Hello,

We supply robot kits to secondary schools, and we need a small wheeled maze-solving robot, delivered assembled, for the maze class of the national school contest. Pupils program it, and it then finds its own way by sensing the walls without touching them. We expect to sell 600 a year.

The maze has white walls 50 mm high, with 180 mm clear between them. The robot must turn on the spot in a dead end with at least 10 mm to spare on each side. The floor is made of panels, and its slope can change by up to 6 % where they meet. We want at least 0.3 m/s in a straight run, also at the end of a charge.

Schools already own chargers for two-cell 7.4 V lithium packs, so please stay with those. One charge should last an hour of practice. Changing the pack at the contest must not need a tool. Pupils should be able to adjust how far the robot sees each wall with a small screwdriver, without taking anything apart, and load programs over an ordinary USB cable.

It's a teaching kit, so the works should be visible from above. It will be used indoors and handled roughly: somebody will lean on it with a hand (count on 50 N), and somebody will hold a wheel while it is driving. Neither should ruin it. Please keep it under 350 g.

Each robot should cost us no more than 70 euros to build, including assembly, with any tooling spread over three years. How and where the pieces are made is up to you.

Regards,
Purchasing, school robotics

The designer's answer:

**What the maze asks**

With 180 mm between walls and 10 mm to spare on each side, everything must stay inside a 160 mm circle about the turning point. Two driven wheels on one axle turn the robot about its own centre. Four fixed wheels would have to scrub sideways, which costs torque and makes timed turns less repeatable. I put the axle at mid-length, so nose and tail swing equally.

A slope change of 6 % is the second constraint. Whatever lies 60 mm from the axle sees the floor rise by 60 × 0.06 = 3.6 mm. I set the lower deck 4.5 mm above the floor.

**Two see-through decks**

On a single deck, the controller would compete with the rear sensors for space, and the sensors would lie open to a leaning hand. I choose two decks 25 mm apart: motors, pack and sensors between them, controller on top. Both are 3 mm acrylic, 140 × 120 mm, in red. Aluminium of that thickness would turn some 77 g of decks into 77 × 2.7/1.19 = 175 g and take the robot to about 400 g, over the limit. It would also hide the works. Laser cutting needs no tool, which suits the cost aim at 600 a year.

The flanks taper towards the ends. The ears beside the wheels reach furthest, 72.7 mm from the centre, so the robot sweeps 145 mm. Eight stock brass spacers join the decks. Their screws take only 0.15 N m, for the acrylic's sake.

For the 50 N hand I treat the upper deck as a beam on its end pillars, 106.6 mm apart: 50 × 106.6/4 = 1,333 N mm. Across the axle 86 mm of width is left beside the cable windows, with a section modulus of 86 × 3²/6 = 129 mm³. That gives 10 MPa, as does a hand over the three front windows, where 58 mm is left. The lower deck keeps 91 mm and fares no worse. Even tripled at a window's corner, this stays below the 70 MPa or so at which acrylic breaks.

**Wheels and motors**

At 33 mm diameter, 0.3 m/s needs 174 rpm. I take a bought 6 V, 50:1 gearmotor with 240 rpm free speed and limit its duty to 80 % on the 7.4 V pack. At the end of a charge, 6.6 V × 0.8 = 5.3 V still gives 211 rpm. Climbing 6 % at 350 g takes 3.43 × 0.06 × 16.5/2 = 1.7 mN m per wheel, against 12.3 rated. That costs about 6 rpm and leaves 0.35 m/s.

The wheel hangs on the 3 mm gearbox shaft without another bearing, so I want the load close to the gearbox bush. The hub is a cup: the gearbox nose reaches inside, and the tread's middle lies only 2.5 mm beyond the gearbox face. The hub is turned from aluminium, because an M4 set screw must hold on the shaft's flat. The silicone tyre is moulded onto it, so it can't creep off.

Encoders would make turns more exact, but the cost aim rules them out. Turns are timed or ended by a wall signal.

**Keeping the tail up**

A bought ball caster carries the nose, 49.5 mm ahead of the axle. With this symmetrical layout the centre of mass lies only about 0.5 mm ahead of the axle (an estimate), so a start lifts the nose. Both motors at rated torque react with 2 × 12.3 = 24.6 mN m, which would need the centre of mass 8.2 mm ahead. Shifting the 21 g pack to get there would take 306 × 7.7/21 = 112 mm, and there are only 60 mm of deck.

A second ball at the tail is the obvious answer, but it fails on the floor. When the front ball climbs 49.5 × 0.06 = 3 mm, two balls at equal distances lift the wheels by 1.5 mm. So I use two sprung acetal glides, 37.5 mm behind the axle and 0.2 mm off the floor. Each spring holds 0.40 N: 2 × 0.40 × 37.5 = 30 mN m. A rated start asks for the 24.6 mN m and, as the centre of mass lies some 4 mm above the axle, for about 1.5 × 4 = 6 mN m more; the weight takes 1.5 mN m off. That leaves 29 mN m, a margin of 3 % on an estimated centre of mass, so it isn't shown that the springs hold. Both are to be measured; the soft start described at the end asks for only 11 mN m. While the springs hold, the robot nods by a third of a degree. On the 6 % rise the glides lift 2.05 mm of their 3.2 mm.

The two tail pillars' screw heads are sunk flush. Left proud, they would clear that rise by only 0.3 mm.

**One frame for motors, pack and glides**

Separate brackets, a battery strap and spring guides would mean many small pieces to make and align. One moulded frame of glass-filled nylon does all of it. It needs a mould, but three years bring 1,800 frames. I shape it for two plates without slides, to keep that mould cheap.

Each motor lies on three vee ribs. An aluminium saddle lands on two bosses and presses the can down through foam with 35 N, so no plastic is kept bent. On the can's 9.8 mm wide flat this resists up to 35 × 4.9 = 172 mN m, against 70 at stall on 6 V and 98 on a full pack at full duty.

The 24 × 38 × 12 mm pack slides in from the rear, between flared rails, until two catches on a tongue drop behind it. A cloth tab pulls it out.

**Seeing the walls**

Five infrared boards stand on 15 mm posts, which puts their beams 25 mm above the floor, at half the wall's height. One looks ahead, two look forward and sideways, and two look sideways behind the axle. In mid-corridor the side lenses are 34 to 40 mm from the walls, measured along their beams. The right rear board is turned 16 degrees and the left one 10, because on the right the emitter is the diode next to the pillar. The front side boards stand in slots and can move outwards by 6 mm. Square windows in the upper deck, clear of the controller, open onto all five trimmers; longer slots would take the front two out of reach.

**Controller and leads**

The 80 × 29 mm board stands on 10 mm posts. Sensor leads of 28 AWG and motor pairs of 26 AWG rise through windows in the deck. The sensor sockets face rearward and the motor sockets outward, all under the board's edges, so all seven plug in with the board screwed down. A resettable fuse in each motor lead holds 0.25 A, against 0.75 A when a wheel is held at 6 V.

A USB-C socket sits on top of the board, in the middle of the front edge, where nothing else plugs in and a cable reaches it above the deck. Four legs through the board take the pull of the cable.

Over the board lies a hand guard, a clear acrylic plate of the same 80 × 29 mm, open above the mode switch and the speed trimmer. With 50 N in its middle it bears 50 × 73/4 = 913 N mm on 29 × 4²/6 = 77 mm³, or 12 MPa. At 4 mm thick it bends by 0.9 mm; at 3 mm it would bend by 2.1 mm. It stands on 6 mm sleeves, so no part on the board may be taller than 5 mm. The mode switch has 3.8 mm.

**Putting it together**

The caster goes into the lower deck first, then glides, springs and frame. Motors, saddles and wheels follow, then the pillars and posts. I tie down the battery pigtail while the deck is open, then fit the sensors, the upper deck and the controller, into which the pigtail is soldered. The hand guard goes over it, and its four screws hold the board too. The pack comes last, and later changes undo no screw.

**Check against the brief**

- Turning in 180 mm: met, with 17 mm left on each side, also with the front side boards at the outer ends of their slots. With 17 mm of travel instead of 6 it would be only 7 mm.
- Walls 50 mm high: met, beams at 25 mm. The rear beams pass close to the side pillars, so stray reflections are to be tested.
- Slope change of 6 %: clearance met, with 0.9 mm left at the deck's rear edge. Grip is to be tested. The glides then carry 0.96 N and the caster 0.76 N, so the tyres keep about 1.3 N of 3.00 N.
- 0.3 m/s: met, 0.35 m/s at the end of a charge.
- 7.4 V packs: met for the voltage, with two cells. Whether the schools' chargers take the JST XH balance plug and go down to 0.35 A is to be asked.
- One hour: not shown. The supply is laid out for 0.5 A running, which would empty 350 mAh in 42 minutes. An hour needs an average below 0.35 A; in light running I expect about 0.25 A. Unless measurement bears that out, the pack must grow to 500 mAh, and its bay with it, before the frame's mould is cut.
- Pack change without tools, trimming from above: met.
- Visible works: met in part. Wheels and sensors show, but the controller covers the motors' inner ends, and the frame's black roof hides the pack. If the buyer wants those seen too, the controller must shrink or move, and the roof needs openings.
- USB: met, with the USB-C socket at the controller's front edge.
- Under 350 g: met on an estimate of 306 g, to be weighed.
- 50 N hand: met for decks and controller, open for the motor mounts. The decks carry it, but a hand in the middle of a bare controller would bend that board by 50 × 73³/(48 × 20,000 × 8.9) = 2.3 mm, which may crack solder joints. The hand guard takes it instead. The saddles' foam, though, starts to give at about 12 N per wheel, and a hand in the middle puts 25 N on each. The motor then tilts until the hub's cup meets the frame, after about 1 mm. Each saddle needs a hard stop above the can's outer end, which isn't in the model yet.
- Held wheel: to be tested. The fuse should trip within seconds.
- 70 euros: not costed. Parts, assembly and the tooling's share over 1,800 robots must be added up before release. Lasered decks, stock spacers, a mould without slides and motors without encoders serve it.

One weakness remains. A start at about 1.25 times rated torque brings the deck's rear edge down to the floor. A motor library, still to be written, must therefore raise the duty over 0.2 s. From rest to 0.41 m/s on a 7.4 V pack that is 2 m/s², or 0.306 × 2 × 16.5/2 = 5 mN m per wheel. A pupil's program that drives the motors without the library can still drop the tail, so a ramp in the controller's circuit, out of the program's reach, has to be worked out.

design.py (build123d, millimetres) builds the pieces and their assembly, and ends with product, the parts list, where each made piece names the folder of its shop programs. Its other words: bodies: what moves as one, the first standing still; joins: how the copies of a body hold; joints: a tree, each at 0 in the pose drawn; flexible: thin and springy; stops: copies that meet at the end of a range; rolls: how it runs on the floor; springs: their two ends; cables: drawn only; order: each copy with the way it comes from, and how far; show: about six seconds of the product at work; along: threaded on before the wire is fixed; in_place: wound, tied or threaded where it sits; yearly: how many are made in a year; spec: the ratings, loads, sizes and flows of such a product; drives: what moves each axis. Part 1 of 2:

FILE: design.py
"""Maze-solving robot: two acrylic decks, two driven wheels, a ball caster, two tail glides, five infrared sensors and a controller.

x runs along the axle towards the left wheel, the front is -y, the floor is z = 0.
"""
from math import cos, degrees, radians, sin, sqrt, tan

from build123d import *


# ---------------------------------------------------------------- decks
DECK_T = 3
GROUND_GAP = 4.5  # the tail clears a rise of 4 degrees in the floor
DECK_END_X, DECK_END_Y = 28.5, 60  # corner between an end and a flank
EAR_X = 74.5  # where the flank would meet the wheel notch
NOTCH_X, NOTCH_Y = 49, 16
FLANK_R, EAR_R = 30, 3
SIDE_PILLAR, END_PILLAR = (61.5, 21), (24.8, 53.3)
M3_CLEAR = 3.4
WAFER_D, WAFER_H, RECESS_D = 7, 0.8, 7.5  # the heads under the lower deck; those at the tail lie flush in recesses
WINDOW, WINDOW_R = 19, 4
NOSE_WINDOW_Y, FRONT_WINDOW, REAR_WINDOW = -36.5, (30, -26.5), (32, 28.5)
CABLE_WINDOW, CABLE_WINDOW_R = (9.5, 6), 1.5
CABLE_WINDOW_X, CABLE_WINDOW_Y = 34.5, 16
STRAP_SLOT, STRAP_SLOT_R = (11, 3.5), 1
UPPER_STRAP_SLOT = (16, 46.5)
SENSOR_SLOT_L, SENSOR_SLOT_W, SENSOR_SLOT_ANGLE = 6, 3.2, 45  # further out, the sensors would need more room to turn, and their trimmers would leave the windows

# ---------------------------------------------------------------- stock brass spacers, M3 x 0.5; their screws take 0.15 N m, which the acrylic bears
SPACER_AF, SPACER_CHAMFER = 4.7, 0.3
PILLAR_L, SENSOR_POST_L, BOARD_POST_L = 25, 15, 10
M3, M3_PITCH, M3_CORE, M3_MOUTH = 3, 0.5, 2.5, 3.3
PILLAR_THREAD, PILLAR_DRILL = 7, 9
DRILL_POINT = 118

LOWER_TOP = GROUND_GAP + DECK_T
UPPER_Z = LOWER_TOP + PILLAR_L
UPPER_TOP = UPPER_Z + DECK_T
SENSOR_Z = LOWER_TOP + SENSOR_POST_L
BOARD_Z = UPPER_TOP + BOARD_POST_L

# ---------------------------------------------------------------- wheels
TYRE_D, TYRE_W, TYRE_EDGE_R = 33, 19, 1.5
AXLE_Z = TYRE_D / 2
HUB_D, HUB_L, HUB_CHAMFER = 27, 20.5, 0.4
HUB_X = 50  # the hub's open end
TYRE_START = 0.5  # from the hub's open end
CUP_D, CUP_DEPTH = 21, 9.5
HUB_BORE = 3  # for a 3 mm D-shaft
HUB_HOLES, HUB_HOLE_D, HUB_HOLE_PCD = 6, 4, 15.6
HUB_HOLE_DEPTH, HUB_HOLE_NECK = 4, 2.5  # the holes narrow to pass the set screw
KEY_GROOVES, KEY_GROOVE_W, KEY_GROOVE_DEPTH = (4, 7.5), 2, 0.5  # they key the tyre
M4, M4_PITCH, M4_CORE = 4, 0.7, 3.3
SET_SCREW_Z, SET_SCREW_L = 13, 10
SET_THREAD_END, SET_DRILL_END = 0.6, -0.5  # from the axis
TYRE_HOLE_D = 4.4  # for the set screw and its key
WHEEL_ANGLE = -76  # of the set screws, from the rearward horizontal

# ---------------------------------------------------------------- gearmotors and their mounts
GEARBOX_X = 57.5  # its front face
MOTOR_D, GEARBOX_L, CAN_L, CAN_FLATS = 15.5, 11, 18.6, 12
BUSH_D, BUSH_L = 5, 1
SHAFT_D, SHAFT_L, SHAFT_INSIDE, SHAFT_FLAT, SHAFT_FLAT_L = 2.97, 10, 6, 1, 8
TERMINAL_Y, TERMINAL_L, TERMINAL_T, TERMINAL_W = 5.5, 3.5, 0.4, 1.6
MOTOR_CAP_D, MOTOR_CAP_T, MOTOR_CAP_AT = 4, 1.4, 1.9
SHOULDER_X = GEARBOX_X - GEARBOX_L  # where the round gearbox stands out over the can's flats
SADDLE_SCREW, SADDLE_L, SADDLE_EAR, SADDLE_T, SADDLE_R = (40, 11.6), 12, 4, 1.5, 3
SADDLE_FOAM_T, SADDLE_SQUEEZE = 2, 0.7  # the saddle lands on its bosses; the foam then presses the can into its vee with 35 N
ST_D, ST_L, ST_PITCH, ST_PILOT = 2.9, 9.5, 1.1, 2.3  # ST2.9 thread-forming screws

# ---------------------------------------------------------------- battery
BATTERY_SIZE, BATTERY_Y, BATTERY_R = (24, 38, 12), -3.5, 2
BATTERY_NOSE, BATTERY_TAIL = BATTERY_Y - BATTERY_SIZE[1] / 2, BATTERY_Y + BATTERY_SIZE[1] / 2
PULL_TAB = (8, 46, 0.2)  # stuck on the pack's top from its middle, it ends where two fingers reach it
TIE_AT, TIE_W, TIE_T, TIE_HEAD, TIE_SLOT, TIE_SLOT_R = (-40, 37), 2.5, 1, (4, 4.5, 3.5), (2.4, 3.5), 0.5  # it takes the pull off the soldered pigtail
RCY_MOUTH, RCY_SOCKET, RCY_PLUG, RCY_PLUG_OUT, RCY_PITCH = (-15, 46.7), (18, 7.4, 4), (8, 5.6, 2.6), 6, 2.5  # JST RCY, beside the pack's way
BALANCE_AT, BALANCE_PLUG, XH_PITCH = (8, 48), (9.8, 7.5, 4.1), 2.5  # JST XH, 3 ways

# ---------------------------------------------------------------- tail glides
# Each spring holds its glide down on the deck with 0.40 N. That bears the 5 m/s2 of rated torque, and gives way where the floor rises.
GLIDE_AT, GLIDE_GAP, GLIDE_TRAVEL = (21, 37.5), 0.2, 3.2
GLIDE_D, GLIDE_COLLAR_D, GLIDE_COLLAR_T, GLIDE_PLAY, GLIDE_CHAMFER = 5.5, 7, 1, 0.3, 0.3
GLIDE_BORE, GLIDE_FLOOR = 3.5, 2.5
GLIDE_L = LOWER_TOP + GLIDE_COLLAR_T - GLIDE_GAP
SPRING_WIRE, SPRING_D, SPRING_COILS, SPRING_FREE = 0.2, 3.2, 16, 20
SPRING_L = GLIDE_L - GLIDE_FLOOR + GLIDE_TRAVEL

# ---------------------------------------------------------------- drive frame, heights from the lower deck's top
WALL, RIB, DRAFT, FRAME_R, FRAME_PLAY, LEAD_IN = 1.6, 1.2, 1, 0.6, 0.3, 0.5
ROOT_R, TIGHT_R = WALL / 2, WALL / 4  # where walls meet; the smaller where a gearbox or a glide lies in the corner
SHUT_OFF = 4  # the lean of the tunnel's mouth, and of all faces where the mould's halves shut on each other
CAN_Z, CAN_ROOM = AXLE_Z - LOWER_TOP, MOTOR_D / 2 + FRAME_PLAY
CHANNEL_H, CHANNEL_END = 6, SHOULDER_X - FRAME_PLAY / 2
VEE_XS, VEE_ANGLE = (30, SADDLE_SCREW[0], CHANNEL_END - RIB / 2), 100
VEE_FLOOR = CAN_Z - CAN_FLATS / 2 - FRAME_PLAY  # the can clears it, and lies on the flanks alone
NOSE_WALL, NOSE_LIP_T, NOSE_LIP_D = 1.4, 1.2, 11  # a trough reaches into the hub's cup; its lip and the last rib shut the gearbox in
NOSE_LIP_X = GEARBOX_X + FRAME_PLAY / 2
BOSS_D, BOSS_H = 6.4, CAN_Z + CAN_FLATS / 2 + SADDLE_FOAM_T - SADDLE_SQUEEZE
PEG_X, PEG_D, PEG_L = 21, 3.1, 2.5
BAY_X, BAY_H = BATTERY_SIZE[0] / 2 + 0.6, BATTERY_SIZE[2] + 0.8  # room for the pack to swell
BAY_NOSE = BATTERY_NOSE - BATTERY_SIZE[2] * tan(radians(DRAFT))
BAY_FRONT_T, BAY_STEP_L, BAY_STEP_T = 1.3, 5.5, 1.1  # the roof is thinner where it shields the pack from the nose sensor's pins
TONGUE_W, TONGUE_L, TONGUE_SLIT = 16, 24, 1  # a tongue of the roof drops two catches behind the pack: 6 N to push it in, 10 N to pull it out
CATCH_W, CATCH_DEPTH, CATCH_LAND, CATCH_RAMP, CATCH_R = 2, 0.8, 1, 4, 0.8
CATCH_HEEL = BATTERY_TAIL + FRAME_PLAY / 2 + CATCH_DEPTH
CATCH_TOE = CATCH_HEEL + CATCH_LAND + CATCH_RAMP  # the tongue ends here
RAIL_FLARE, RAIL_FOOT_X = 9, 20  # the flared rails centre a pack that comes 4 mm aside
GUIDE_H, GUIDE_BORE = GLIDE_COLLAR_T + GLIDE_TRAVEL, GLIDE_COLLAR_D + 2 * FRAME_PLAY
RAIL_H, MOUTH_Y = GUIDE_H + WALL, BATTERY_TAIL - 1  # the tunnel's mouth rises from the rails' top
SPIGOT_D, SPIGOT_L = 2.4, 1.5

# ---------------------------------------------------------------- push-in ball caster, heights from the floor
CASTER_Y, CASTER_D, CASTER_TOP_D, CASTER_TOP = -49.5, 13, 11, 17
CASTER_SHOULDER, CASTER_NECK = 10, 12.5
CASTER_BORE, CASTER_STEP, CASTER_STEP_D, CASTER_WEB = 9, 14, 7.4, 12
CASTER_BLEND, CASTER_INNER_R = 1.5, 0.4
CASTER_GRIP, CASTER_BEAD, CASTER_BEAD_PLAY = 0.08, 0.3, 0.15  # it sits tight in the deck, and a bead all round snaps over it
CASTER_FLANGE_D, CASTER_MOUTH = 14.6, 2.6
BALL_D, BALL_PLAY, BALL_LIP_D = 10, 0.1, 9.5  # the lip runs all round
SEAT_R, SEAT_Z = BALL_D / 2 + BALL_PLAY, (BALL_D - BALL_PLAY) / 2  # the loaded ball rides high in its seat

# ---------------------------------------------------------------- controller
PCB_T, PCB_HOLE = 1.6, 3.2
BOARD_L, BOARD_W, BOARD_R = 80, 29, 3
BOARD_HOLE = (36.5, 11.25)
LONG_WAIST, END_WAIST = (35, 1.5), (9, 2.3)  # length of the floor, depth
BATTERY_PADS, BATTERY_PAD_HOLE = ((14, 9.5), (17.5, 9.5)), 1.1  # plus, minus
DIP_AT, DIP_SIZE, DIP_TRACK, DIP_SLIDER = (-29.2, 9.6), (9.2, 6.7, 3.2), (1.3, 3.6, 0.8), (1.3, 1.5, 1.4)
SPEED_TRIMMER_AT, SPEED_TRIMMER_SIZE = (-30.2, -10.4), (4.5, 4.5, 2.5)
MOTOR_PAD, MOTOR_PAD_HOLE = (32.7, 1.75), 1.2  # for motors that come without a plug
MOTOR_PIN_X = 29.7  # the motor sockets lie under the board's ends, their mouths outward
SOCKET_XS, SOCKET_Y = (2.4, -15.5, -22.5, -8.5, -29.5), 12.25  # the sensor sockets' mouths, under the rear edge
SH_SOCKET, SH_PLUG, SH_PITCH, SH_PLUG_OUT = (4.25, 5, 2.9), (3, 4, 1.9), 1, 2  # JST SH, 3 ways: deep, wide, high
PH_SOCKET, PH_PLUG, PH_PITCH, PH_PLUG_OUT = (7.6, 5.9, 4.8), (4.8, 4.9, 3.5), 2, 2  # JST PH, 2 ways, side entry
PH_REACH, PH_HOLE = 6.25, 0.75  # from its pins to its mouth
PLUG_KEY, PLUG_GRIP = (0.8, 0.3), 0.03  # the key's width and height; how tight a plug sits
USB_MOUTH_Y, USB_SIZE, USB_R, USB_WALL = -13.5, (8.9, 7.3, 3.2), 1.2, 0.3  # USB-C, on top of the front edge
USB_DEPTH, USB_TONGUE, USB_LEG_X, USB_LEG_YS = 6, (6.7, 0.7), 4.1, (2.2, 6.4)

# ---------------------------------------------------------------- hand guard over the controller
GUARD_T, GUARD_SLEEVE_D, GUARD_SLEEVE_BORE, GUARD_SLEEVE_L = 4, 5, 3.2, 6  # it bends by 0.9 mm under a hand
GUARD_WINDOW, GUARD_WINDOW_R, GUARD_HOLE_D = (7.4, 5.5), 1, 4  # over the mode switch and the speed trimmer
GUARD_Z = BOARD_Z + PCB_T + GUARD_SLEEVE_L

# ---------------------------------------------------------------- sensors: x forward from the fixing hole
NOSE_SENSOR_Y, SIDE_SENSOR = -27, (24, 23.5)
FRONT_AIM, REAR_AIM = -22, 10  # of the left pair, from the axle's direction
RIGHT_REAR_AIM = 16  # here the emitter is the diode next to the pillar
SENSOR_L, SENSOR_W, SENSOR_TAIL = 31, 14, 7.5
PIN_PITCH, PIN, LEAD, PIN_HOLE, LEAD_HOLE, PIN_TAIL = 2.54, 0.64, 0.5, 1, 0.9, 0.8
DIODE_D, DIODE_L, DIODE_FLANGE_D, DIODE_FLANGE_T = 5, 8.6, 5.8, 1
DIODE_PAD_X, DIODE_Y, DIODE_X, DIODE_RISE = 21.3, 3.5, 24, 1
TRIMMER_AT, TRIMMER_SIZE = (8.5, -3.4), (7, 6.6, 4.8)
ROTOR_D, ROTOR_DEPTH, ROTOR_SLOT = 3, 1.2, (2.4, 0.55, 0.7)
TICKS, TICK_SWEEP, TICK_R, TICK_SIZE = 9, 240, 2.4, (0.7, 0.25, 0.15)
DIMPLE_AT, DIMPLE_D = (-2.5, 2.3), 0.7
HEADER_X, HEADER_RISE, HEADER_REACH = -5.7, 3.8, 6.5
SLEEVE_X, SLEEVE_D, SLEEVE_L = -7.3, 1.7, 6  # each wire is soldered to its pin, under a shrunk sleeve
PIN_TIP = HEADER_X + PIN / 2 - HEADER_REACH - SLEEVE_X  # from the sleeve's front

# ---------------------------------------------------------------- wires
SENSOR_WIRE, MOTOR_WIRE, BATTERY_WIRE = 0.9, 1.1, 1.6  # 28, 26 and 22 AWG

BASE = (Align.CENTER, Align.CENTER, Align.MIN)
HANGING = (Align.CENTER, Align.CENTER, Align.MAX)
FLIP = Rot(180, 0, 0)
SIDES = (1, -1)  # left, right


def pair(x, y):
    return [(side * x, y) for side in SIDES]


def four(x, y):
    return pair(x, -y) + pair(x, y)


def point_length(d, angle=DRILL_POINT):
    return d / 2 / tan(radians(angle / 2))


PILLARS = four(*SIDE_PILLAR) + four(*END_PILLAR)
BOARD_POSTS = four(*BOARD_HOLE)
SADDLE_SCREWS = four(*SADDLE_SCREW)
GLIDES = pair(*GLIDE_AT)
SENSOR_POSTS = [(0, NOSE_SENSOR_Y)] + four(*SIDE_SENSOR)
SLOT_POSTS = SENSOR_POSTS[1:3]
TAIL_PILLARS = pair(*END_PILLAR)
SENSOR_AIMS = [-90, FRONT_AIM, 180 - FRONT_AIM, REAR_AIM, 180 - RIGHT_REAR_AIM]
HEADER_PINS = [(HEADER_X, k * PIN_PITCH) for k in (-1, 0, 1)]  # 5 V, ground, output
DIP_WAYS = [k * PIN_PITCH for k in (-1, 0, 1)]
USB_LEGS = [at for y in USB_LEG_YS for at in pair(USB_LEG_X, y)]
TRIMMER_PINS = [(-PIN_PITCH, 0), (0, PIN_PITCH), (PIN_PITCH, 0)]
DIODE_PINS = [(0, -PIN_PITCH / 2), (0, PIN_PITCH / 2)]


# ================================================================ made pieces
def deck_outline():
    """What both decks share: the outline with its wheel notches, and the pillars' holes."""
    quarter = [(NOTCH_X, NOTCH_Y), (EAR_X, NOTCH_Y), (DECK_END_X, DECK_END_Y)]
    half = quarter + [(-x, y) for x, y in reversed(quarter)]
    with BuildSketch() as outline:
        Polygon(*half, *[(-x, -y) for x, y in half], align=None)
        fillet([v for v in outline.vertices() if abs(v.Y) > DECK_END_Y - 1], FLANK_R)
        fillet([v for v in outline.vertices() if abs(v.X) > EAR_X - 1], EAR_R)
        with Locations(*PILLARS):
            Circle(M3_CLEAR / 2, mode=Mode.SUBTRACT)
    return outline.sketch


def lower_deck_blank():
    """The lower deck as it is cut, before the tail screws' recesses are drilled."""
    with BuildPart() as deck:
        extrude(deck_outline(), DECK_T)
        with BuildSketch():
            with Locations((0, CASTER_Y)):
                Circle(CASTER_D / 2)
            for x, y in SLOT_POSTS:  # the front side sensors slide outward in slots
                run = SENSOR_SLOT_L / 2 * Vector(cos(radians(SENSOR_SLOT_ANGLE)) * x / abs(x), -sin(radians(SENSOR_SLOT_ANGLE)))
                SlotCenterPoint(Vector(x, y) + run, (x, y), SENSOR_SLOT_W)
            with Locations(*[at for at in SENSOR_POSTS if at not in SLOT_POSTS], *SADDLE_SCREWS, *pair(PEG_X, 0)):
                Circle(M3_CLEAR / 2)
            with Locations(*GLIDES):
                Circle((GLIDE_D + GLIDE_PLAY) / 2)
            with Locations(TIE_AT):
                with Locations(*pair(BATTERY_WIRE + TIE_SLOT[0] / 2, 0)):
                    RectangleRounded(*TIE_SLOT, TIE_SLOT_R)
        extrude(amount=DECK_T, mode=Mode.SUBTRACT)
    return deck.part


def make_lower_deck():
    blank = lower_deck_blank()
    with BuildPart() as deck:
        add(blank)
        with Locations(*TAIL_PILLARS):
            Cylinder(RECESS_D / 2, WAFER_H, align=BASE, mode=Mode.SUBTRACT)
    return deck.part


def make_upper_deck():
    with BuildPart() as deck:
        extrude(deck_outline(), DECK_T)
        with BuildSketch():
            with Locations((0, NOSE_WINDOW_Y), *pair(*FRONT_WINDOW), *pair(*REAR_WINDOW)):
                RectangleRounded(WINDOW, WINDOW, WINDOW_R)
            with Locations((0, -CABLE_WINDOW_Y), (0, CABLE_WINDOW_Y)):
                RectangleRounded(*CABLE_WINDOW, CABLE_WINDOW_R)
            with Locations(*pair(CABLE_WINDOW_X, 0)):
                RectangleRounded(*CABLE_WINDOW, CABLE_WINDOW_R, rotation=90)
            with Locations(*pair(*UPPER_STRAP_SLOT)):
                RectangleRounded(*STRAP_SLOT, STRAP_SLOT_R)
            with Locations(*BOARD_POSTS):
                Circle(M3_CLEAR / 2)
        extrude(amount=DECK_T, mode=Mode.SUBTRACT)
    return deck.part


def make_hub():
    """A cup with a thick end wall; z runs from the open end to the outer face, the set screw lies along x."""
    with BuildPart() as hub:
        Cylinder(HUB_D / 2, HUB_L, align=BASE)
        Cylinder(CUP_D / 2, CUP_DEPTH, align=BASE, mode=Mode.SUBTRACT)
        chamfer(hub.edges().filter_by(GeomType.CIRCLE).filter_by(lambda e: abs(e.center().Z - CUP_DEPTH) > 1), HUB_CHAMFER)
        with BuildSketch(Plane.XZ):
            with Locations(*[(HUB_D / 2, z) for z in KEY_GROOVES]):
                Rectangle(KEY_GROOVE_DEPTH, KEY_GROOVE_W, align=(Align.MAX, Align.MIN))
            Polygon((0, CUP_DEPTH), (HUB_BORE / 2 + HUB_CHAMFER, CUP_DEPTH), (HUB_BORE / 2, CUP_DEPTH + HUB_CHAMFER), (HUB_BORE / 2, HUB_L), (0, HUB_L), align=None)
        revolve(axis=Axis.Z, mode=Mode.SUBTRACT)
        with Locations((0, 0, HUB_L)):
            with PolarLocations(HUB_HOLE_PCD / 2, HUB_HOLES, start_angle=180 / HUB_HOLES):
                CounterBoreHole(HUB_HOLE_NECK / 2, HUB_HOLE_D / 2, HUB_HOLE_DEPTH, depth=HUB_L - CUP_DEPTH)
        with Locations(Plane.YZ * Pos(0, SET_SCREW_Z, SET_THREAD_END)):
            Cylinder(M4 / 2, HUB_D / 2, align=BASE, mode=Mode.SUBTRACT)
        with Locations(Plane.YZ * Pos(0, SET_SCREW_Z, SET_DRILL_END)):
            Cylinder(M4_CORE / 2, HUB_D / 2, align=BASE, mode=Mode.SUBTRACT)
            Cone(0, M4_CORE / 2, point_length(M4_CORE), align=HANGING, mode=Mode.SUBTRACT)
    return hub.part


def make_tyre():
    """Silicone moulded onto the hub, in the hub's coordinates."""
    with BuildPart() as tyre:
        with BuildSketch(Plane.XZ) as section:
            with Locations((HUB_D / 2, TYRE_START)):
                Rectangle((TYRE_D - HUB_D) / 2, TYRE_W, align=Align.MIN)
            fillet(section.vertices().group_by(Axis.X)[-1], TYRE_EDGE_R)
            with Locations(*[(HUB_D / 2, z) for z in KEY_GROOVES]):
                Rectangle(KEY_GROOVE_DEPTH, KEY_GROOVE_W, align=(Align.MAX, Align.MIN))
        revolve(axis=Axis.Z)
        with Locations(Plane.YZ * Pos(0, SET_SCREW_Z)):
            Cylinder(TYRE_HOLE_D / 2, TYRE_D, align=BASE, mode=Mode.SUBTRACT)
    return tyre.part


def cradle():
    """The left motor's seat: a channel with vee ribs under the can, a trough with a lip round the gearbox, and two bosses for the saddle."""
    half, lean = radians(VEE_ANGLE / 2), tan(radians(DRAFT))
    apex, outside = CAN_Z - MOTOR_D / 2 / sin(half), CAN_ROOM + WALL
    vee = [((z - apex) * tan(half), z) for z in (VEE_FLOOR, CAN_Z)]
    bosses = [(SADDLE_SCREW[0], side * SADDLE_SCREW[1]) for side in SIDES]
    starts = [BAY_X + WALL - lean * CHANNEL_H, *(x + RIB / 2 for x in VEE_XS)]
    with BuildPart() as seat:
        with BuildSketch(Plane.YZ.offset(BAY_X)):
            Polygon((outside, 0), (outside - lean * CHANNEL_H, CHANNEL_H), (lean * CHANNEL_H - outside, CHANNEL_H), (-outside, 0), align=None)
        extrude(amount=CHANNEL_END - BAY_X)
        for start, rib in zip(starts, VEE_XS):
            with BuildSketch(Plane.XY.offset(CHANNEL_H)):
                with Locations((start, 0)):
                    Rectangle(rib - RIB / 2 - start, 2 * CAN_ROOM, align=(Align.MIN, Align.CENTER))
            extrude(amount=WALL - CHANNEL_H, taper=DRAFT, mode=Mode.SUBTRACT)
            fillet(seat.edges(Select.LAST).filter_by(lambda e: e.center().Z < CHANNEL_H - LEAD_IN), FRAME_R)
        with BuildSketch(Plane.YZ.offset(BAY_X)):
            Polygon(*vee, *[(-y, z) for y, z in reversed(vee)], align=None)
        extrude(amount=CHANNEL_END - BAY_X, mode=Mode.SUBTRACT)
        for start, stop, bore in ((CHANNEL_END, NOSE_LIP_X, CAN_ROOM), (NOSE_LIP_X, NOSE_LIP_X + NOSE_LIP_T, NOSE_LIP_D / 2)):
            with BuildSketch(Plane.YZ.offset(start)):
                with Locations((0, CAN_Z)):
                    Circle(CAN_ROOM + NOSE_WALL)
                    Circle(bore, mode=Mode.SUBTRACT)
                Rectangle(2 * MOTOR_D, CHANNEL_H, align=(Align.CENTER, Align.MIN), mode=Mode.INTERSECT)
            extrude(amount=stop - start)
        fillet(seat.edges().filter_by(GeomType.CIRCLE).filter_by(lambda e: abs(e.radius - CAN_ROOM) < 0.01 and abs(e.center().X - NOSE_LIP_X) < 0.01), TIGHT_R)
        with Locations(*bosses):
            Cone(BOSS_D / 2, BOSS_D / 2 - lean * BOSS_H, BOSS_H, align=BASE)
        fillet(seat.edges(Select.LAST).filter_by(lambda e: e.bounding_box().size.Z > CHANNEL_H / 2 and e.bounding_box().max.Z < CHANNEL_H + LEAD_IN), ROOT_R)
        with Locations(*[(x, y, BOSS_H) for x, y in bosses], *[Pos(x, y) * FLIP for x, y in bosses]):
            CounterSinkHole(ST_PILOT / 2, ST_D / 2, BOSS_H, counter_sink_angle=90)
        with Locations((PEG_X, 0)):
            Cylinder(PEG_D / 2, PEG_L, align=HANGING)
        chamfer(seat.edges().sort_by(Axis.Z)[0], LEAD_IN)
    return seat.part


def flare_x(y):
    return BAY_X + (y - BATTERY_TAIL) * tan(radians(RAIL_FLARE))


def rail():
    """The left rail, with its foot and the glide's guide at its end."""
    start, end = BATTERY_TAIL - WALL, GLIDE_AT[1]
    with BuildPart() as arm:
        with BuildSketch():
            Polygon((BAY_X - WALL, start), (flare_x(start) + WALL, start), (flare_x(end) + WALL, end), (BAY_X - WALL, end), align=None)
        extrude(amount=RAIL_H, taper=DRAFT)
        with BuildSketch():
            with Locations((BAY_X, CAN_ROOM + WALL / 2)):
                Rectangle(RAIL_FOOT_X - BAY_X, end - CAN_ROOM - WALL / 2, align=Align.MIN)
        extrude(amount=WALL)
        with BuildSketch():
            with Locations(GLIDE_AT):
                Circle(GUIDE_BORE / 2 + WALL)
        extrude(amount=RAIL_H, taper=DRAFT)
        with BuildSketch():
            with Locations(GLIDE_AT):
                Circle(GUIDE_BORE / 2)
        extrude(amount=GUIDE_H, taper=DRAFT, mode=Mode.SUBTRACT)
        fillet(arm.edges(Select.LAST).sort_by(Axis.Z)[-1], TIGHT_R)
        with Locations((*GLIDE_AT, GUIDE_H)):
            Cone(SPIGOT_D / 2 - LEAD_IN, SPIGOT_D / 2, SPIGOT_L, align=HANGING)
    return arm.part


def pack_way():
    """The room that the pack slides through, flared behind the tunnel."""
    end = GLIDE_AT[1] + GUIDE_BORE
    with BuildPart() as way:
        for first, last, wide in ((BAY_NOSE, BATTERY_TAIL + WALL, lambda y: BAY_X), (0, end, flare_x)):
            with BuildSketch():
                Polygon((wide(first), first), (wide(last), last), (-wide(last), last), (-wide(first), first), align=None)
            extrude(amount=BAY_H, taper=DRAFT)
        fillet(way.faces().sort_by(Axis.Z)[-1].edges() + way.faces().sort_by(Axis.Y)[0].edges().filter_by(lambda e: 1 < e.center().Z < BAY_H - 1), FRAME_R)
    return way.part


def mouth_room():
    """What lies open above the rails, behind the tunnel's leaning mouth."""
    end, rise = GLIDE_AT[1] + 2 * GUIDE_BORE, BAY_H
    with BuildPart() as room:
        with BuildSketch(Plane.YZ) as section:
            Polygon((MOUTH_Y, RAIL_H), (end, RAIL_H), (end, RAIL_H + rise), (MOUTH_Y - rise * tan(radians(SHUT_OFF)), RAIL_H + rise), align=None)
            fillet(section.vertices().sort_by_distance((MOUTH_Y, RAIL_H))[0], ROOT_R)
        extrude(amount=RAIL_FOOT_X, both=True)
    return room.part


def tunnel():
    """The tunnel's outside, its roof stepped down at the front."""
    front = BAY_NOSE - BAY_FRONT_T
    with BuildPart() as hood:
        with BuildSketch():
            with Locations((0, front)):
                Rectangle(2 * (BAY_X + WALL), BATTERY_TAIL + WALL - front, align=(Align.CENTER, Align.MIN))
        extrude(amount=BAY_H + WALL, taper=DRAFT)
        fillet(hood.edges().filter_by(lambda e: e.center().Z > 0.1 and e.center().Y < BATTERY_TAIL), FRAME_R + WALL)
        with BuildSketch(Plane.YZ):
            with Locations((front, BAY_H + BAY_STEP_T)):
                RectangleRounded(2 * BAY_STEP_L, 2 * WALL, ROOT_R, align=(Align.CENTER, Align.MIN))
        extrude(amount=RAIL_FOOT_X, both=True, mode=Mode.SUBTRACT)
    return hood.part


def root_edges(edges):
    """Where the channels meet the tunnel, the rails their guides, and the rails' feet the walls round them."""
    def is_root(edge):
        box, (x, y, z) = edge.bounding_box(), edge @ 0.5
        beside = BAY_X + WALL / 2 < abs(x) < RAIL_FOOT_X - 0.1
        upright = box.size.Z > WALL and (abs(abs(y) - CAN_ROOM - WALL) < 0.2 or (BATTERY_TAIL + WALL < y < GLIDE_AT[1] and z > WALL))
        on_foot = box.size.Z < 0.01 and abs(z - WALL) < 0.01 and y > CAN_ROOM
        return beside and (upright or on_foot)
    return edges.filter_by(is_root)


def make_drive_frame():
    """One piece holds both motors in line and the pack in a tunnel between them; the origin lies on the lower deck's top."""
    left, hood, way, room = [cradle(), rail()], tunnel(), pack_way(), mouth_room()
    tip = BATTERY_SIZE[2] - CATCH_DEPTH
    root = CATCH_HEEL - (BAY_H - tip)
    with BuildPart() as frame:
        add(left)
        mirror(about=Plane.YZ)
        add(hood)
        add([way, room], mode=Mode.SUBTRACT)
        fillet(root_edges(frame.edges()), ROOT_R)
        with Locations((0, 0, BAY_H)):
            Box(TONGUE_W, CATCH_TOE, WALL, align=(Align.CENTER, Align.MIN, Align.MIN))
        with BuildSketch(Plane.XY.offset(BAY_H)):
            with Locations(*pair((TONGUE_W + TONGUE_SLIT) / 2, BATTERY_TAIL)):
                SlotOverall(2 * TONGUE_L, TONGUE_SLIT, rotation=90)
        extrude(amount=WALL, mode=Mode.SUBTRACT)
        for side in SIDES:
            with BuildSketch(Plane.YZ.offset(side * (TONGUE_W - CATCH_W) / 2)) as catch:
                Polygon((root, BAY_H), (CATCH_HEEL, tip), (CATCH_HEEL + CATCH_LAND, tip), (CATCH_TOE, BAY_H), align=None)
                fillet(catch.vertices().group_by(Axis.Y)[0], CATCH_R)
            extrude(amount=CATCH_W / 2, both=True)
    return frame.part


def make_motor_saddle():
    with BuildPart() as saddle:
        with BuildSketch():
            RectangleRounded(SADDLE_L, 2 * (SADDLE_SCREW[1] + SADDLE_EAR), SADDLE_R)
            with Locations(*[(0, side * SADDLE_SCREW[1]) for side in SIDES]):
                Circle(M3_CLEAR / 2, mode=Mode.SUBTRACT)
        extrude(amount=SADDLE_T)
    return saddle.part


def make_tail_glide():
    """A thimble with a collar; its round end lies on z = 0."""
    with BuildPart() as glide:
        Cylinder(GLIDE_D / 2, GLIDE_L, align=BASE)
        fillet(glide.edges().sort_by(Axis.Z)[0], GLIDE_D / 2)
        with Locations((0, 0, GLIDE_L)):
            Cylinder(GLIDE_COLLAR_D / 2, GLIDE_COLLAR_T, align=HANGING)
            Hole(GLIDE_BORE / 2, GLIDE_L - GLIDE_FLOOR)
        chamfer(glide.faces().sort_by(Axis.Z)[-1].edges(), GLIDE_CHAMFER)
    return glide.part


def make_glide_spring():
    with BuildPart() as spring:
        Cylinder(SPRING_D / 2, SPRING_L, align=BASE)
        Hole(SPRING_D / 2 - SPRING_WIRE)
    return spring.part


def controller_outline():
    with BuildSketch() as outline:
        RectangleRounded(BOARD_L, BOARD_W, BOARD_R)
        for (floor, depth), edge, angles in ((LONG_WAIST, BOARD_W / 2, (0, 180)), (END_WAIST, BOARD_L / 2, (90, 270))):
            for angle in angles:
                with Locations(Rot(0, 0, angle)):
                    Polygon((-floor / 2, edge - depth), (floor / 2, edge - depth), (floor / 2 + depth, edge), (-floor / 2 - depth, edge), align=None, mode=Mode.SUBTRACT)
    return outline.sketch


def make_controller():
    with BuildPart() as board:
        extrude(controller_outline(), PCB_T)
        with Locations(*BOARD_POSTS):
            Hole(PCB_HOLE / 2)
        with Locations(*BATTERY_PADS):
            Hole(BATTERY_PAD_HOLE / 2)
        with Locations(*four(*MOTOR_PAD)):
            Hole(MOTOR_PAD_HOLE / 2)
        with Locations(*four(MOTOR_PIN_X, PH_PITCH / 2)):
            Hole(PH_HOLE / 2)
        with Locations((0, USB_MOUTH_Y)):
            with Locations(*USB_LEGS):
                Hole(LEAD_HOLE / 2)
    return board.part


def make_hand_guard():
    """A clear plate as large as the controller, open above its mode switch and speed trimmer."""
    with BuildPart() as guard:
        with BuildSketch():
            RectangleRounded(BOARD_L, BOARD_W, BOARD_R)
            with Locations(*BOARD_POSTS):
                Circle(M3_CLEAR / 2, mode=Mode.SUBTRACT)
            with Locations(DIP_AT):
                RectangleRounded(*GUARD_WINDOW, GUARD_WINDOW_R, mode=Mode.SUBTRACT)
            with Locations(SPEED_TRIMMER_AT):
                Circle(GUARD_HOLE_D / 2, mode=Mode.SUBTRACT)
        extrude(amount=GUARD_T)
    return guard.part


def sensor_outline():
    with BuildSketch() as outline:
        with Locations((SENSOR_L / 2 - SENSOR_TAIL, 0)):
            Rectangle(SENSOR_L, SENSOR_W)
    return outline.sketch


def make_sensor_board():
    with BuildPart() as board:
        extrude(sensor_outline(), PCB_T)
        Hole(PCB_HOLE / 2)
        with Locations(*HEADER_PINS):
            Hole(PIN_HOLE / 2)
        with Locations(TRIMMER_AT):
            with Locations(*TRIMMER_PINS):
                Hole(LEAD_HOLE / 2)
        with Locations((DIODE_PAD_X, DIODE_Y), (DIODE_PAD_X, -DIODE_Y)):
            with Locations(*DIODE_PINS):
                Hole(LEAD_HOLE / 2)
    return board.part


# ================================================================ bought pieces
def spacer(length, blind=False):
    """Hexagon bar with chamfered corners, tapped M3 through or from both ends."""
    corner = SPACER_AF / sqrt(3)
    land, core = corner - SPACER_CHAMFER, M3_CORE / 2
    with BuildPart() as bar:
        with BuildSketch():
            RegularPolygon(corner, 6)
        extrude(amount=length)
        with BuildSketch(Plane.XZ):
            for z, way in ((0, 1), (length, -1)):
                Polygon((land, z), (land + 1, z), (land + 1, z + way), align=None)
                Polygon((0, z), (M3_MOUTH / 2, z), (0, z + way * M3_MOUTH / 2), align=None)
                if blind:
                    hole = [(0, 0), (M3 / 2, 0), (M3 / 2, PILLAR_THREAD), (core, PILLAR_THREAD), (core, PILLAR_DRILL), (0, PILLAR_DRILL + point_length(M3_CORE))]
                    Polygon(*[(r, z + way * depth) for r, depth in hole], align=None)
        revolve(axis=Axis.Z, mode=Mode.SUBTRACT)
        if not blind:
            Cylinder(M3 / 2, length, align=BASE, mode=Mode.SUBTRACT)
    return bar.part


def make_deck_pillar():
    return spacer(PILLAR_L, blind=True)


def make_sensor_post():
    return spacer(SENSOR_POST_L)


def make_board_post():
    return spacer(BOARD_POST_L)


def make_guard_sleeve():
    with BuildPart() as sleeve:
        Cylinder(GUARD_SLEEVE_D / 2, GUARD_SLEEVE_L, align=BASE)
        Hole(GUARD_SLEEVE_BORE / 2)
    return sleeve.part


def make_gearmotor():
    """Gearbox and flat-sided can; z runs along the shaft from the gearbox's face."""
    tail = -GEARBOX_L - CAN_L
    with BuildPart() as motor:
        Cylinder(MOTOR_D / 2, -tail, align=HANGING)
        chamfer(motor.edges().filter_by(GeomType.CIRCLE), 0.4)
        with BuildSketch(Plane.XY.offset(tail)):
            Rectangle(2 * MOTOR_D, 2 * MOTOR_D)
            Rectangle(2 * MOTOR_D, CAN_FLATS, mode=Mode.SUBTRACT)
        extrude(amount=CAN_L, mode=Mode.SUBTRACT)
        Cylinder(BUSH_D / 2, BUSH_L, align=BASE)
        with Locations((0, 0, tail)):
            Cylinder(BUSH_D / 2, BUSH_L, align=HANGING)
            with Locations(*pair(TERMINAL_Y, 0)):
                Box(TERMINAL_T, TERMINAL_W, TERMINAL_L, align=HANGING)
        with Locations((0, 0, BUSH_L)):
            Hole(HUB_BORE / 2, BUSH_L + SHAFT_INSIDE)
    return motor.part


def make_gearmotor_shaft():
    with BuildPart() as shaft:
        with Locations((0, 0, -SHAFT_INSIDE)):
            Cylinder(SHAFT_D / 2, SHAFT_INSIDE + SHAFT_L, align=BASE)
        chamfer(shaft.edges().sort_by(Axis.Z)[-1], 0.3)
        with Locations((SHAFT_FLAT, 0, SHAFT_L)):
            Box(SHAFT_D, SHAFT_D, SHAFT_FLAT_L, align=(Align.MIN, Align.CENTER, Align.MAX), mode=Mode.SUBTRACT)
    return shaft.part


def make_motor_capacitor():
    with BuildPart() as capacitor:
        Cylinder(MOTOR_CAP_D / 2, MOTOR_CAP_T)
        fillet(capacitor.edges().filter_by(GeomType.CIRCLE), 0.5)
        Cylinder(LEAD / 2, 2 * TERMINAL_Y - TERMINAL_T, rotation=(0, 90, 0))
    return capacitor.part


def make_caster_housing():
    """A soft stepped sleeve, open at the top. It is pressed through the lower deck from below, up to its flange."""
    seat, flange, lip = (CASTER_D + CASTER_GRIP) / 2, CASTER_FLANGE_D / 2, BALL_LIP_D / 2
    top, bore, step, draft = CASTER_TOP_D / 2, CASTER_BORE / 2, CASTER_STEP_D / 2, 0.1
    hook, bead = LOWER_TOP + CASTER_BEAD_PLAY, CASTER_D / 2 + CASTER_BEAD
    blends = [(seat - 2 * draft, CASTER_SHOULDER), (top + draft, CASTER_NECK)]
    corners = [(bore - draft, CASTER_STEP), (step - draft, CASTER_WEB)]
    with BuildPart() as housing:
        with BuildSketch(Plane.XZ) as section:
            Polygon(
                (0, SEAT_Z), (lip, SEAT_Z), (lip, CASTER_MOUTH), (flange, CASTER_MOUTH), (flange, GROUND_GAP), (seat, GROUND_GAP), (seat, hook), (bead, hook), (bead, hook + CASTER_BEAD), *blends,
                (top, CASTER_TOP), (bore, CASTER_TOP), corners[0], (step, CASTER_STEP), corners[1], (0, CASTER_WEB), align=None,
            )
            for places, radius in ((blends, CASTER_BLEND), (corners, CASTER_INNER_R), ([(flange, CASTER_MOUTH)], CASTER_BLEND)):
                fillet([section.vertices().sort_by_distance(at)[0] for at in places], radius)
            with Locations((0, SEAT_Z)):
                Circle(SEAT_R, mode=Mode.SUBTRACT)
        revolve(axis=Axis.Z)
    return housing.part


def make_caster_ball():
    with BuildPart() as ball:
        Sphere(BALL_D / 2)
    return ball.part


def screw(d, length, head_d, head_h, rim_h, crown_d):
    """A screw with a domed head and a cross recess."""
    tip = 0.12 * d
    with BuildPart() as part:
        with BuildSketch(Plane.XZ):
            with BuildLine():
                Polyline((crown_d / 2, head_h), (0, head_h), (0, -length), (d / 2 - tip, -length), (d / 2, tip - length), (d / 2, 0), (head_d / 2, 0), (head_d / 2, rim_h))
                RadiusArc((head_d / 2, rim_h), (crown_d / 2, head_h), -0.4 * head_d)
            make_face()
        revolve(axis=Axis.Z)
        with BuildSketch(Plane.XY.offset(head_h)):
            Rectangle(0.95 * d, 0.25 * d)
            Rectangle(0.25 * d, 0.95 * d)
        extrude(amount=-0.55 * head_h, mode=Mode.SUBTRACT)
    return part.part


def wafer_screw(d, length):
    return screw(d, length, WAFER_D, WAFER_H, 0.5, 6.2)


def make_pan_screw(length):  # ISO 7045 M3
    return screw(M3, length, 5.6, 2.4, 1.1, 3.2)


def make_floor_screw():  # M3 x 8
    return wafer_screw(M3, 8)


def make_frame_screw():  # ST2.9 x 9.5
    return wafer_screw(ST_D, ST_L)


def make_saddle_screw():  # ISO 7049 ST2.9 x 9.5
    return screw(ST_D, ST_L, 5.5, 2.4, 1.1, 3.6)


def make_saddle_foam():  # drawn at its free thickness
    with BuildPart() as foam:
        Box(SADDLE_L, SADDLE_L, SADDLE_FOAM_T, align=HANGING)
    return foam.part


def make_set_screw():  # ISO 4026 M4
    with BuildPart() as grub:
        Cylinder(M4 / 2, SET_SCREW_L, align=HANGING)
        chamfer(grub.edges().sort_by(Axis.Z)[0], 0.5)
        with BuildSketch():
            RegularPolygon(1, 6, major_radius=False)
        extrude(amount=-2.5, mode=Mode.SUBTRACT)
    return grub.part


def make_diode():
    """A 5 mm emitter or receiver that looks along x; the origin lies on the board's top, between its pads."""
    reach, r = DIODE_X - DIODE_PAD_X, DIODE_D / 2
    with BuildPart() as diode:
        with Locations(Plane.YZ * Pos(0, DIODE_RISE, reach)):
            Cylinder(DIODE_FLANGE_D / 2, DIODE_FLANGE_T, align=BASE)
            Cylinder(r, DIODE_L - r, align=BASE)
        with Locations((reach + DIODE_L - r, 0, DIODE_RISE)):
            Sphere(r, rotation=(0, 90, 0))
        with Locations(*[(x, y, DIODE_RISE) for x, y in DIODE_PINS]):
            Box(LEAD, LEAD, DIODE_RISE + PCB_T + PIN_TAIL, align=HANGING)
            with Locations((-LEAD / 2, 0)):
                Box(reach + LEAD, LEAD, LEAD, align=(Align.MIN, Align.CENTER, Align.CENTER))
    return diode.part


def make_mode_switch():
    with BuildPart() as switch:
        Box(*DIP_SIZE, align=BASE)
        chamfer(switch.faces().sort_by(Axis.Z)[-1].edges(), 0.2)
        with Locations(*[(x, 0, DIP_SIZE[2]) for x in DIP_WAYS]):
            Box(*DIP_TRACK, align=HANGING, mode=Mode.SUBTRACT)
        with Locations(*[(x, 0) for x in DIP_WAYS]):
            Box(PIN, DIP_SIZE[1] + 2 * LEAD, DIP_SIZE[2] / 2, align=BASE)
    return switch.part


def make_mode_slider():
    with BuildPart() as slider:
        Box(*DIP_SLIDER, align=BASE)
        chamfer(slider.edges().filter_by(Axis.X).group_by(Axis.Z)[-1], 0.3)
    return slider.part


def make_speed_trimmer():
    with BuildPart() as trimmer:
        Box(*SPEED_TRIMMER_SIZE, align=BASE)
        with BuildSketch(Plane.XY.offset(SPEED_TRIMMER_SIZE[2])):
            Circle(ROTOR_D / 2)
            Circle(ROTOR_D / 2 - 0.2, mode=Mode.SUBTRACT)
            Rectangle(*ROTOR_SLOT[:2])
        extrude(amount=-ROTOR_SLOT[2], mode=Mode.SUBTRACT)
    return trimmer.part


def make_usb_socket():
    """Its mouth looks along -y; the origin lies on the board's top, under the mouth. Four legs go through the board."""
    wide, long, high = USB_SIZE
    with BuildPart() as socket:
        with BuildSketch(Plane.XZ):
            with Locations((0, high / 2)):
                RectangleRounded(wide, high, USB_R)
        extrude(amount=-long)
        with Locations(*[(x, y, high / 2) for x, y in USB_LEGS]):
            Box(LEAD, LEAD, high / 2 + PCB_T, align=HANGING)
        with BuildSketch(Plane.XZ):
            with Locations((0, high / 2)):
                RectangleRounded(wide - 2 * USB_WALL, high - 2 * USB_WALL, USB_R - USB_WALL)
                Rectangle(*USB_TONGUE, mode=Mode.SUBTRACT)
        extrude(amount=-USB_DEPTH, mode=Mode.SUBTRACT)
    return socket.part


def make_trimmer():
    with BuildPart() as trimmer:
        Box(*TRIMMER_SIZE, align=BASE)
        fillet(trimmer.edges().filter_by(Axis.Z), 0.3)
        with Locations((0, 0, TRIMMER_SIZE[2])):
            Hole(ROTOR_D / 2, ROTOR_DEPTH)
            with PolarLocations(TICK_R, TICKS, 90 - TICK_SWEEP / 2, TICK_SWEEP, endpoint=True):
                Box(*TICK_SIZE, align=HANGING, mode=Mode.SUBTRACT)
            with Locations(DIMPLE_AT):
                Hole(DIMPLE_D / 2, TICK_SIZE[2])
        with Locations(*TRIMMER_PINS):
            Cylinder(LEAD / 2, PCB_T + PIN_TAIL, align=HANGING)
    return trimmer.part


def make_trimmer_rotor():
    long, wide, deep = ROTOR_SLOT
    with BuildPart() as rotor:
        Cylinder(ROTOR_D / 2, ROTOR_DEPTH, align=HANGING)
        Box(long, wide, deep, align=HANGING, mode=Mode.SUBTRACT)
        Box(wide, long, deep, align=HANGING, mode=Mode.SUBTRACT)
    return rotor.part


def make_sensor_header():
    """The strip that holds three pins at 2.54 mm."""
    with BuildPart() as header:
        Box(PIN_PITCH, 3 * PIN_PITCH, PIN_PITCH, align=BASE)
        chamfer(header.edges().filter_by(Axis.Z), 0.4)
        with Locations(*[(0, y) for _, y in HEADER_PINS]):
            Box(PIN, PIN, PIN_PITCH, align=BASE, mode=Mode.SUBTRACT)
    return header.part


def make_header_pin():
    """A square pin, bent backward above its strip."""
    with BuildPart() as pin:
        with Locations((0, 0, HEADER_RISE)):
            Box(PIN, PIN, HEADER_RISE + PCB_T + PIN_TAIL, align=HANGING)
            with Locations((PIN / 2, 0)):
                Box(HEADER_REACH, PIN, PIN, align=(Align.MAX, Align.CENTER, Align.CENTER))
        fillet(pin.edges().filter_by(Axis.Y).group_by(Axis.Z)[-1].sort_by(Axis.X)[-1], PIN)
    return pin.part


def make_pin_sleeve():
    """Shrunk over a header pin and the wire that is soldered to it; it runs along -x."""
    with BuildPart() as sleeve:
        with BuildSketch(Plane.YZ):
            Circle(SLEEVE_D / 2)
            Rectangle(PIN - PLUG_GRIP, PIN - PLUG_GRIP, mode=Mode.SUBTRACT)
        extrude(amount=-SLEEVE_L)
        with BuildSketch(Plane.YZ.offset(PIN_TIP)):
            Circle(SENSOR_WIRE / 2)
        extrude(amount=-SLEEVE_L, mode=Mode.SUBTRACT)
    return sleeve.part


def tongue(size, tight=0):
    """Section of a plug's tongue with its key, for plug and socket alike; the plug goes in along -x."""
    with BuildSketch(Plane.YZ) as section:
        Rectangle(size[1] + tight, size[2] + tight)
        with Locations((size[1] / 4, size[2] / 2)):
            Rectangle(*PLUG_KEY, align=(Align.CENTER, Align.MIN))
    return section.sketch


def keyed_socket(size, plug, pins=()):
    """The origin lies in the middle of the mouth; pins stand out of the underside."""
    with BuildPart() as socket:
        Box(*size, align=(Align.MAX, Align.CENTER, Align.CENTER))
        extrude(tongue(plug), -plug[0], mode=Mode.SUBTRACT)
        for x, y in pins:
            with Locations((x, y, -size[2] / 2)):
                Box(LEAD, LEAD, PCB_T + PIN_TAIL, align=HANGING)
    return socket.part


def keyed_plug(size, socket, out):
    with BuildPart() as plug:
        extrude(tongue(size, PLUG_GRIP), -size[0])
        Box(out, socket[1], socket[2] - 0.4, align=(Align.MIN, Align.CENTER, Align.CENTER))
        chamfer(plug.faces().sort_by(Axis.X)[-1].edges(), 0.3)
    return plug.part


def make_sensor_socket():
    return keyed_socket(SH_SOCKET, SH_PLUG)


def make_sensor_plug():
    return keyed_plug(SH_PLUG, SH_SOCKET, SH_PLUG_OUT)


def make_motor_socket():
    return keyed_socket(PH_SOCKET, PH_PLUG, [(-PH_REACH, side * PH_PITCH / 2) for side in SIDES])


def make_motor_plug():
    return keyed_plug(PH_PLUG, PH_SOCKET, PH_PLUG_OUT)


def make_battery_socket():
    return keyed_socket(RCY_SOCKET, RCY_PLUG)


def make_battery_plug():
    return keyed_plug(RCY_PLUG, RCY_SOCKET, RCY_PLUG_OUT)


def make_balance_plug():
    with BuildPart() as plug:
        Box(*BALANCE_PLUG, align=BASE)
        with Locations(*[(x, 0, BALANCE_PLUG[2]) for x, _ in pair(XH_PITCH, 0)]):
            Box(PLUG_KEY[0], BALANCE_PLUG[1], PLUG_KEY[1], align=BASE)
        with Locations(*[(k * XH_PITCH, BALANCE_PLUG[1] / 2, BALANCE_PLUG[2] / 2) for k in (-1, 0, 1)]):
            Box(1, 6, 1, mode=Mode.SUBTRACT)
    return plug.part


def make_battery():
    with BuildPart() as pack:
        Box(*BATTERY_SIZE, align=BASE)
        fillet(pack.edges().filter_by(Axis.Y), BATTERY_R)
    return pack.part


def make_pull_tab():
    with BuildPart() as tab:
        with BuildSketch() as outline:
            Rectangle(*PULL_TAB[:2], align=(Align.CENTER, Align.MIN))
            fillet(outline.vertices().group_by(Axis.Y)[-1], BATTERY_R)
        extrude(amount=PULL_TAB[2])
    return tab.part


def band(wide, high, radius, thickness):
    """Section of a band round something on the lower deck, and round the deck under it; the origin lies on the deck's top."""
    with BuildSketch(Plane.XZ) as section:
        with Locations((0, -DECK_T)):
            Rectangle(wide, high + DECK_T, align=(Align.CENTER, Align.MIN))
        fillet(section.vertices().group_by(Axis.Y)[-1], radius)
        inside = section.sketch_local
        offset(amount=thickness)
        add(inside, mode=Mode.SUBTRACT)
    return section.sketch


def make_cable_tie():
    with BuildPart() as tie:
        extrude(band(2 * BATTERY_WIRE, BATTERY_WIRE, BATTERY_WIRE / 2, TIE_T), TIE_W / 2, both=True)
        with Locations((0, 0, BATTERY_WIRE)):
            Box(*TIE_HEAD, align=BASE)
    return tie.part


# ================================================================ places
def on_axle(side, x, angle):
    """z points outward along the axle, x at an angle from the rearward horizontal."""
    return Plane((side * x, 0, AXLE_Z), x_dir=(0, cos(radians(angle)), sin(radians(angle))), z_dir=(side, 0, 0)).location


MOTORS = [on_axle(side, GEARBOX_X, 0) for side in SIDES]
SHAFTS = [on_axle(side, GEARBOX_X, WHEEL_ANGLE) for side in SIDES]
WHEELS = [on_axle(side, HUB_X, WHEEL_ANGLE) for side in SIDES]
SENSORS = [Location((x, y, SENSOR_Z), (0, 0, aim)) for (x, y), aim in zip(SENSOR_POSTS, SENSOR_AIMS)]
SENSOR_TOPS = [place * Pos(0, 0, PCB_T) for place in SENSORS]
SLEEVES = [place * Pos(SLEEVE_X, 0, HEADER_RISE) for place in SENSOR_TOPS]
BOARD_TOP = Pos(0, 0, BOARD_Z + PCB_T)
DIP = BOARD_TOP * Pos(*DIP_AT)
SENSOR_SOCKETS = [Location((x, SOCKET_Y, BOARD_Z - SH_SOCKET[2] / 2), (0, 0, 90)) * FLIP for x in SOCKET_XS]
MOTOR_SOCKETS = [Location((side * (MOTOR_PIN_X + PH_REACH), 0, BOARD_Z - PH_SOCKET[2] / 2), (0, 0, 90 - 90 * side)) * FLIP for side in SIDES]
RCY = Pos(*RCY_MOUTH, LOWER_TOP + RCY_SOCKET[2] / 2)
SADDLES = [Pos(side * SADDLE_SCREW[0], 0, LOWER_TOP + BOSS_H) for side in SIDES]


# ================================================================ wiring
def spot(place, *point):
    return (place * Pos(*point)).position


def loop(socket, out, y, radius, angles):
    """Points of the half turn in which a wire leaves its plug and runs back under it."""
    return [spot(socket, out + radius * sin(radians(a)), y, radius - radius * cos(radians(a))) for a in angles]


def wire(d, colour, points, leaves, arrives):
    through = [["chassis", [round(v, 2) for v in Vector(p)]] for p in points]
    through[0].append([round(v, 3) for v in Vector(leaves).normalized()])
    through[-1].append([round(v, 3) for v in Vector(arrives).normalized()])
    return {"d": d, "finish": f"{colour} plastic", "through": through}


# The way of a sensor's lead: a point of its middle wire (z from the upper deck's underside), and the step from there to its 5 V wire.
# First that of each left lead up to its window, which the right ones mirror; then each lead's own, under the controller.
NOSE_WAY = [((0.5, -4, -4.5), (-1.2, 0, 0)), ((2, 7, -4.6), (-1, 0, 0)), ((2.4, 13.6, -2.6), (-1, 0, 0)), ((2.4, 16.8, 2.5), (-1, 0, 0))]

FRONT_WAY = [
    ((7.2, -15.6, -4.5), (-1, -1, 0)), ((6, -10.6, -4.2), (-1, 0.3, 0)), ((11.4, -6.8, -3.6), (0, 1, 0)), ((18.5, -12.8, -2.4), (0.7, 0.7, 0)), ((26, -19.5, -2), (0.3, 1, 0)),
    ((33, -17.5, -2.6), (-0.7, 0.7, 0)), ((34.5, -9, -4.7), (-1, 0, 0)), ((34.6, -3.7, 1.5), (-1, 0, 0)),
]
REAR_WAY = [
    ((6.8, 18, -4.6), (1.1, -1, 0)), ((6.2, 13, -4.2), (1, 0.3, 0)), ((11.6, 9.6, -3.4), (0.2, 1, 0)), ((22, 8.8, -3.6), (0.2, 1, 0)), ((31.5, 4.4, -4.6), (0.4, 1, 0)),
    ((35.8, 2.2, 0.6), (0, 1, 0)),
]
UNDER_WAYS = [
    [],
    [((32.6, -5.4, 6.2), (-0.5, -0.9, -0.3)), ((24, -5, 7), (0, -1, 0)), ((-2, -4, 5.5), (0, -1, 0)), ((-12.8, -0.5, 5.2), (-0.7, -0.7, 0)), ((-15.5, 8, 5.2), (-1, 0, 0))],
    [
        ((-32.4, -6, 6.6), (-0.4, 0.9, 0.3)), ((-24, -10, 10.2), (0.3, 1, 0)), ((-14, -11.6, 11.4), (0, 1, 0)), ((-5.5, -11, 11.4), (-0.5, 0.9, 0)), ((-3.4, -5.6, 11), (-1, -0.4, 0)),
        ((-9, -2.6, 10.2), (-0.2, -1, 0)), ((-18.8, 0, 8), (-0.6, -0.8, 0)), ((-22.5, 8, 5.4), (-1, 0, 0)),
    ],
    [((36, 5, 6.6), (0.3, 0.9, -0.4)), ((32, 6.4, 10.2), (0, 0.9, -0.5)), ((20, 3.5, 8.4), (0, 0, -1)), ((2, 1.2, 6), (0, -1, 0)), ((-6.2, 3.4, 5.3), (-0.7, -0.7, 0)), ((-8.5, 9, 5.2), (-1, 0, 0))],
    [((-34.6, 3.8, 4.4), (-0.5, -0.7, 0.6)), ((-30.4, 9, 5.4), (-1, 0.3, 0.6))],
]
SENSOR_LOOP_R, MOTOR_LOOP_R = 3.2, 3.4
MOTOR_WAYS = [  # of the left pair, from the plug down to the terminals, the rear one first
    [(37.8, 0.3, 3.8), (35.2, -0.3, 2.5), (33, -0.4, -0.2), (28, 1.4, -4.6), (21.5, 3.8, -7), (19.4, 5, -12.3)],
    [(37.8, -1.2, 3.8), (35.2, -1.5, 2.5), (33, -1.7, -0.2), (28, -2.2, -4.6), (21.5, -3.8, -7), (19.4, -5, -12.3)],
]
# Plus and minus: from the controller to the upper deck, on to the cable tie, and from the pack to its plug.
PIGTAIL_WAYS = [
    [(11, 13.3, 49.9), (4, 15.2, 49.4), (-2, 15.2, 44), (-1.8, 15, 34), (-3.2, 13.9, 27.4), (-9.4, 11.4, 24.6), (-15.6, 10.2, 22), (-19.8, 12, 14), (-27, 16.6, 9.6), (-38.2, 24.6, 8.6)],
    [(14.5, 13.8, 49.8), (6, 17.4, 49), (-1.6, 17.2, 43), (-1.8, 17, 34), (-3.2, 15.9, 27.2), (-9.4, 13.4, 24.6), (-15.3, 12.2, 21.8), (-19, 13.9, 14), (-26, 18.4, 9.6), (-36.6, 25.6, 8.6)],
]
PACK_WAYS = [[(-1.7, 26, 11.6), (-0.9, 38.4, 9.6), (-2.8, 45.4, 9.5)], [(-4.2, 26, 11.6), (-3, 38, 9.6), (-4.7, 43.6, 9.5)]]
PACK_LEAD_X, BALANCE_LEAD_X = -3.5, 5
LEAD_COLOURS = [("red", "black", "yellow"), ("blue", "brown", "black"), ("#5fc49a", "black", "yellow"), ("#38b6b0", "#4a78d0", "#7a4fa0"), ("red", "black", "white")]


def sensor_leads():
    ways = (NOSE_WAY, FRONT_WAY, FRONT_WAY, REAR_WAY, REAR_WAY)
    for sleeves, socket, way, under, side, colours in zip(SLEEVES, SENSOR_SOCKETS, ways, UNDER_WAYS, (1, *SIDES, *SIDES), LEAD_COLOURS):
        for k, colour in zip((1, 0, -1), colours):
            below = [(side * x + k * u, y + side * k * v, UPPER_Z + z) for (x, y, z), (u, v, _) in way]
            above = [Vector(at) + k * Vector(step) + Vector(0, 0, UPPER_Z) for at, step in under]
            turn = loop(socket, SH_PLUG_OUT, -k * SH_PITCH, SENSOR_LOOP_R, range(180 if under else 90, -1, -45))
            points = [*(spot(sleeves, x, -k * PIN_PITCH, 0) for x in (PIN_TIP, -SLEEVE_L)), *below, *above, *turn]
            yield wire(SENSOR_WIRE, colour, points, -sleeves.x_axis.direction, -socket.x_axis.direction)


def motor_leads():
    terminal_x = SHOULDER_X - CAN_L - TERMINAL_L
    for side, socket in zip(SIDES, MOTOR_SOCKETS):
        for k, way, colour in zip(SIDES, MOTOR_WAYS, ("black", "#2c4fb0")):
            turn = loop(socket, PH_PLUG_OUT, -side * k * PH_PITCH / 2, MOTOR_LOOP_R, range(0, 180, 45))
            points = [*turn, *((side * x, y, UPPER_Z + z) for x, y, z in way), (side * terminal_x, k * TERMINAL_Y, AXLE_Z)]
            yield wire(MOTOR_WIRE, colour, points, (side, 0, 0), (side, 0, 0))
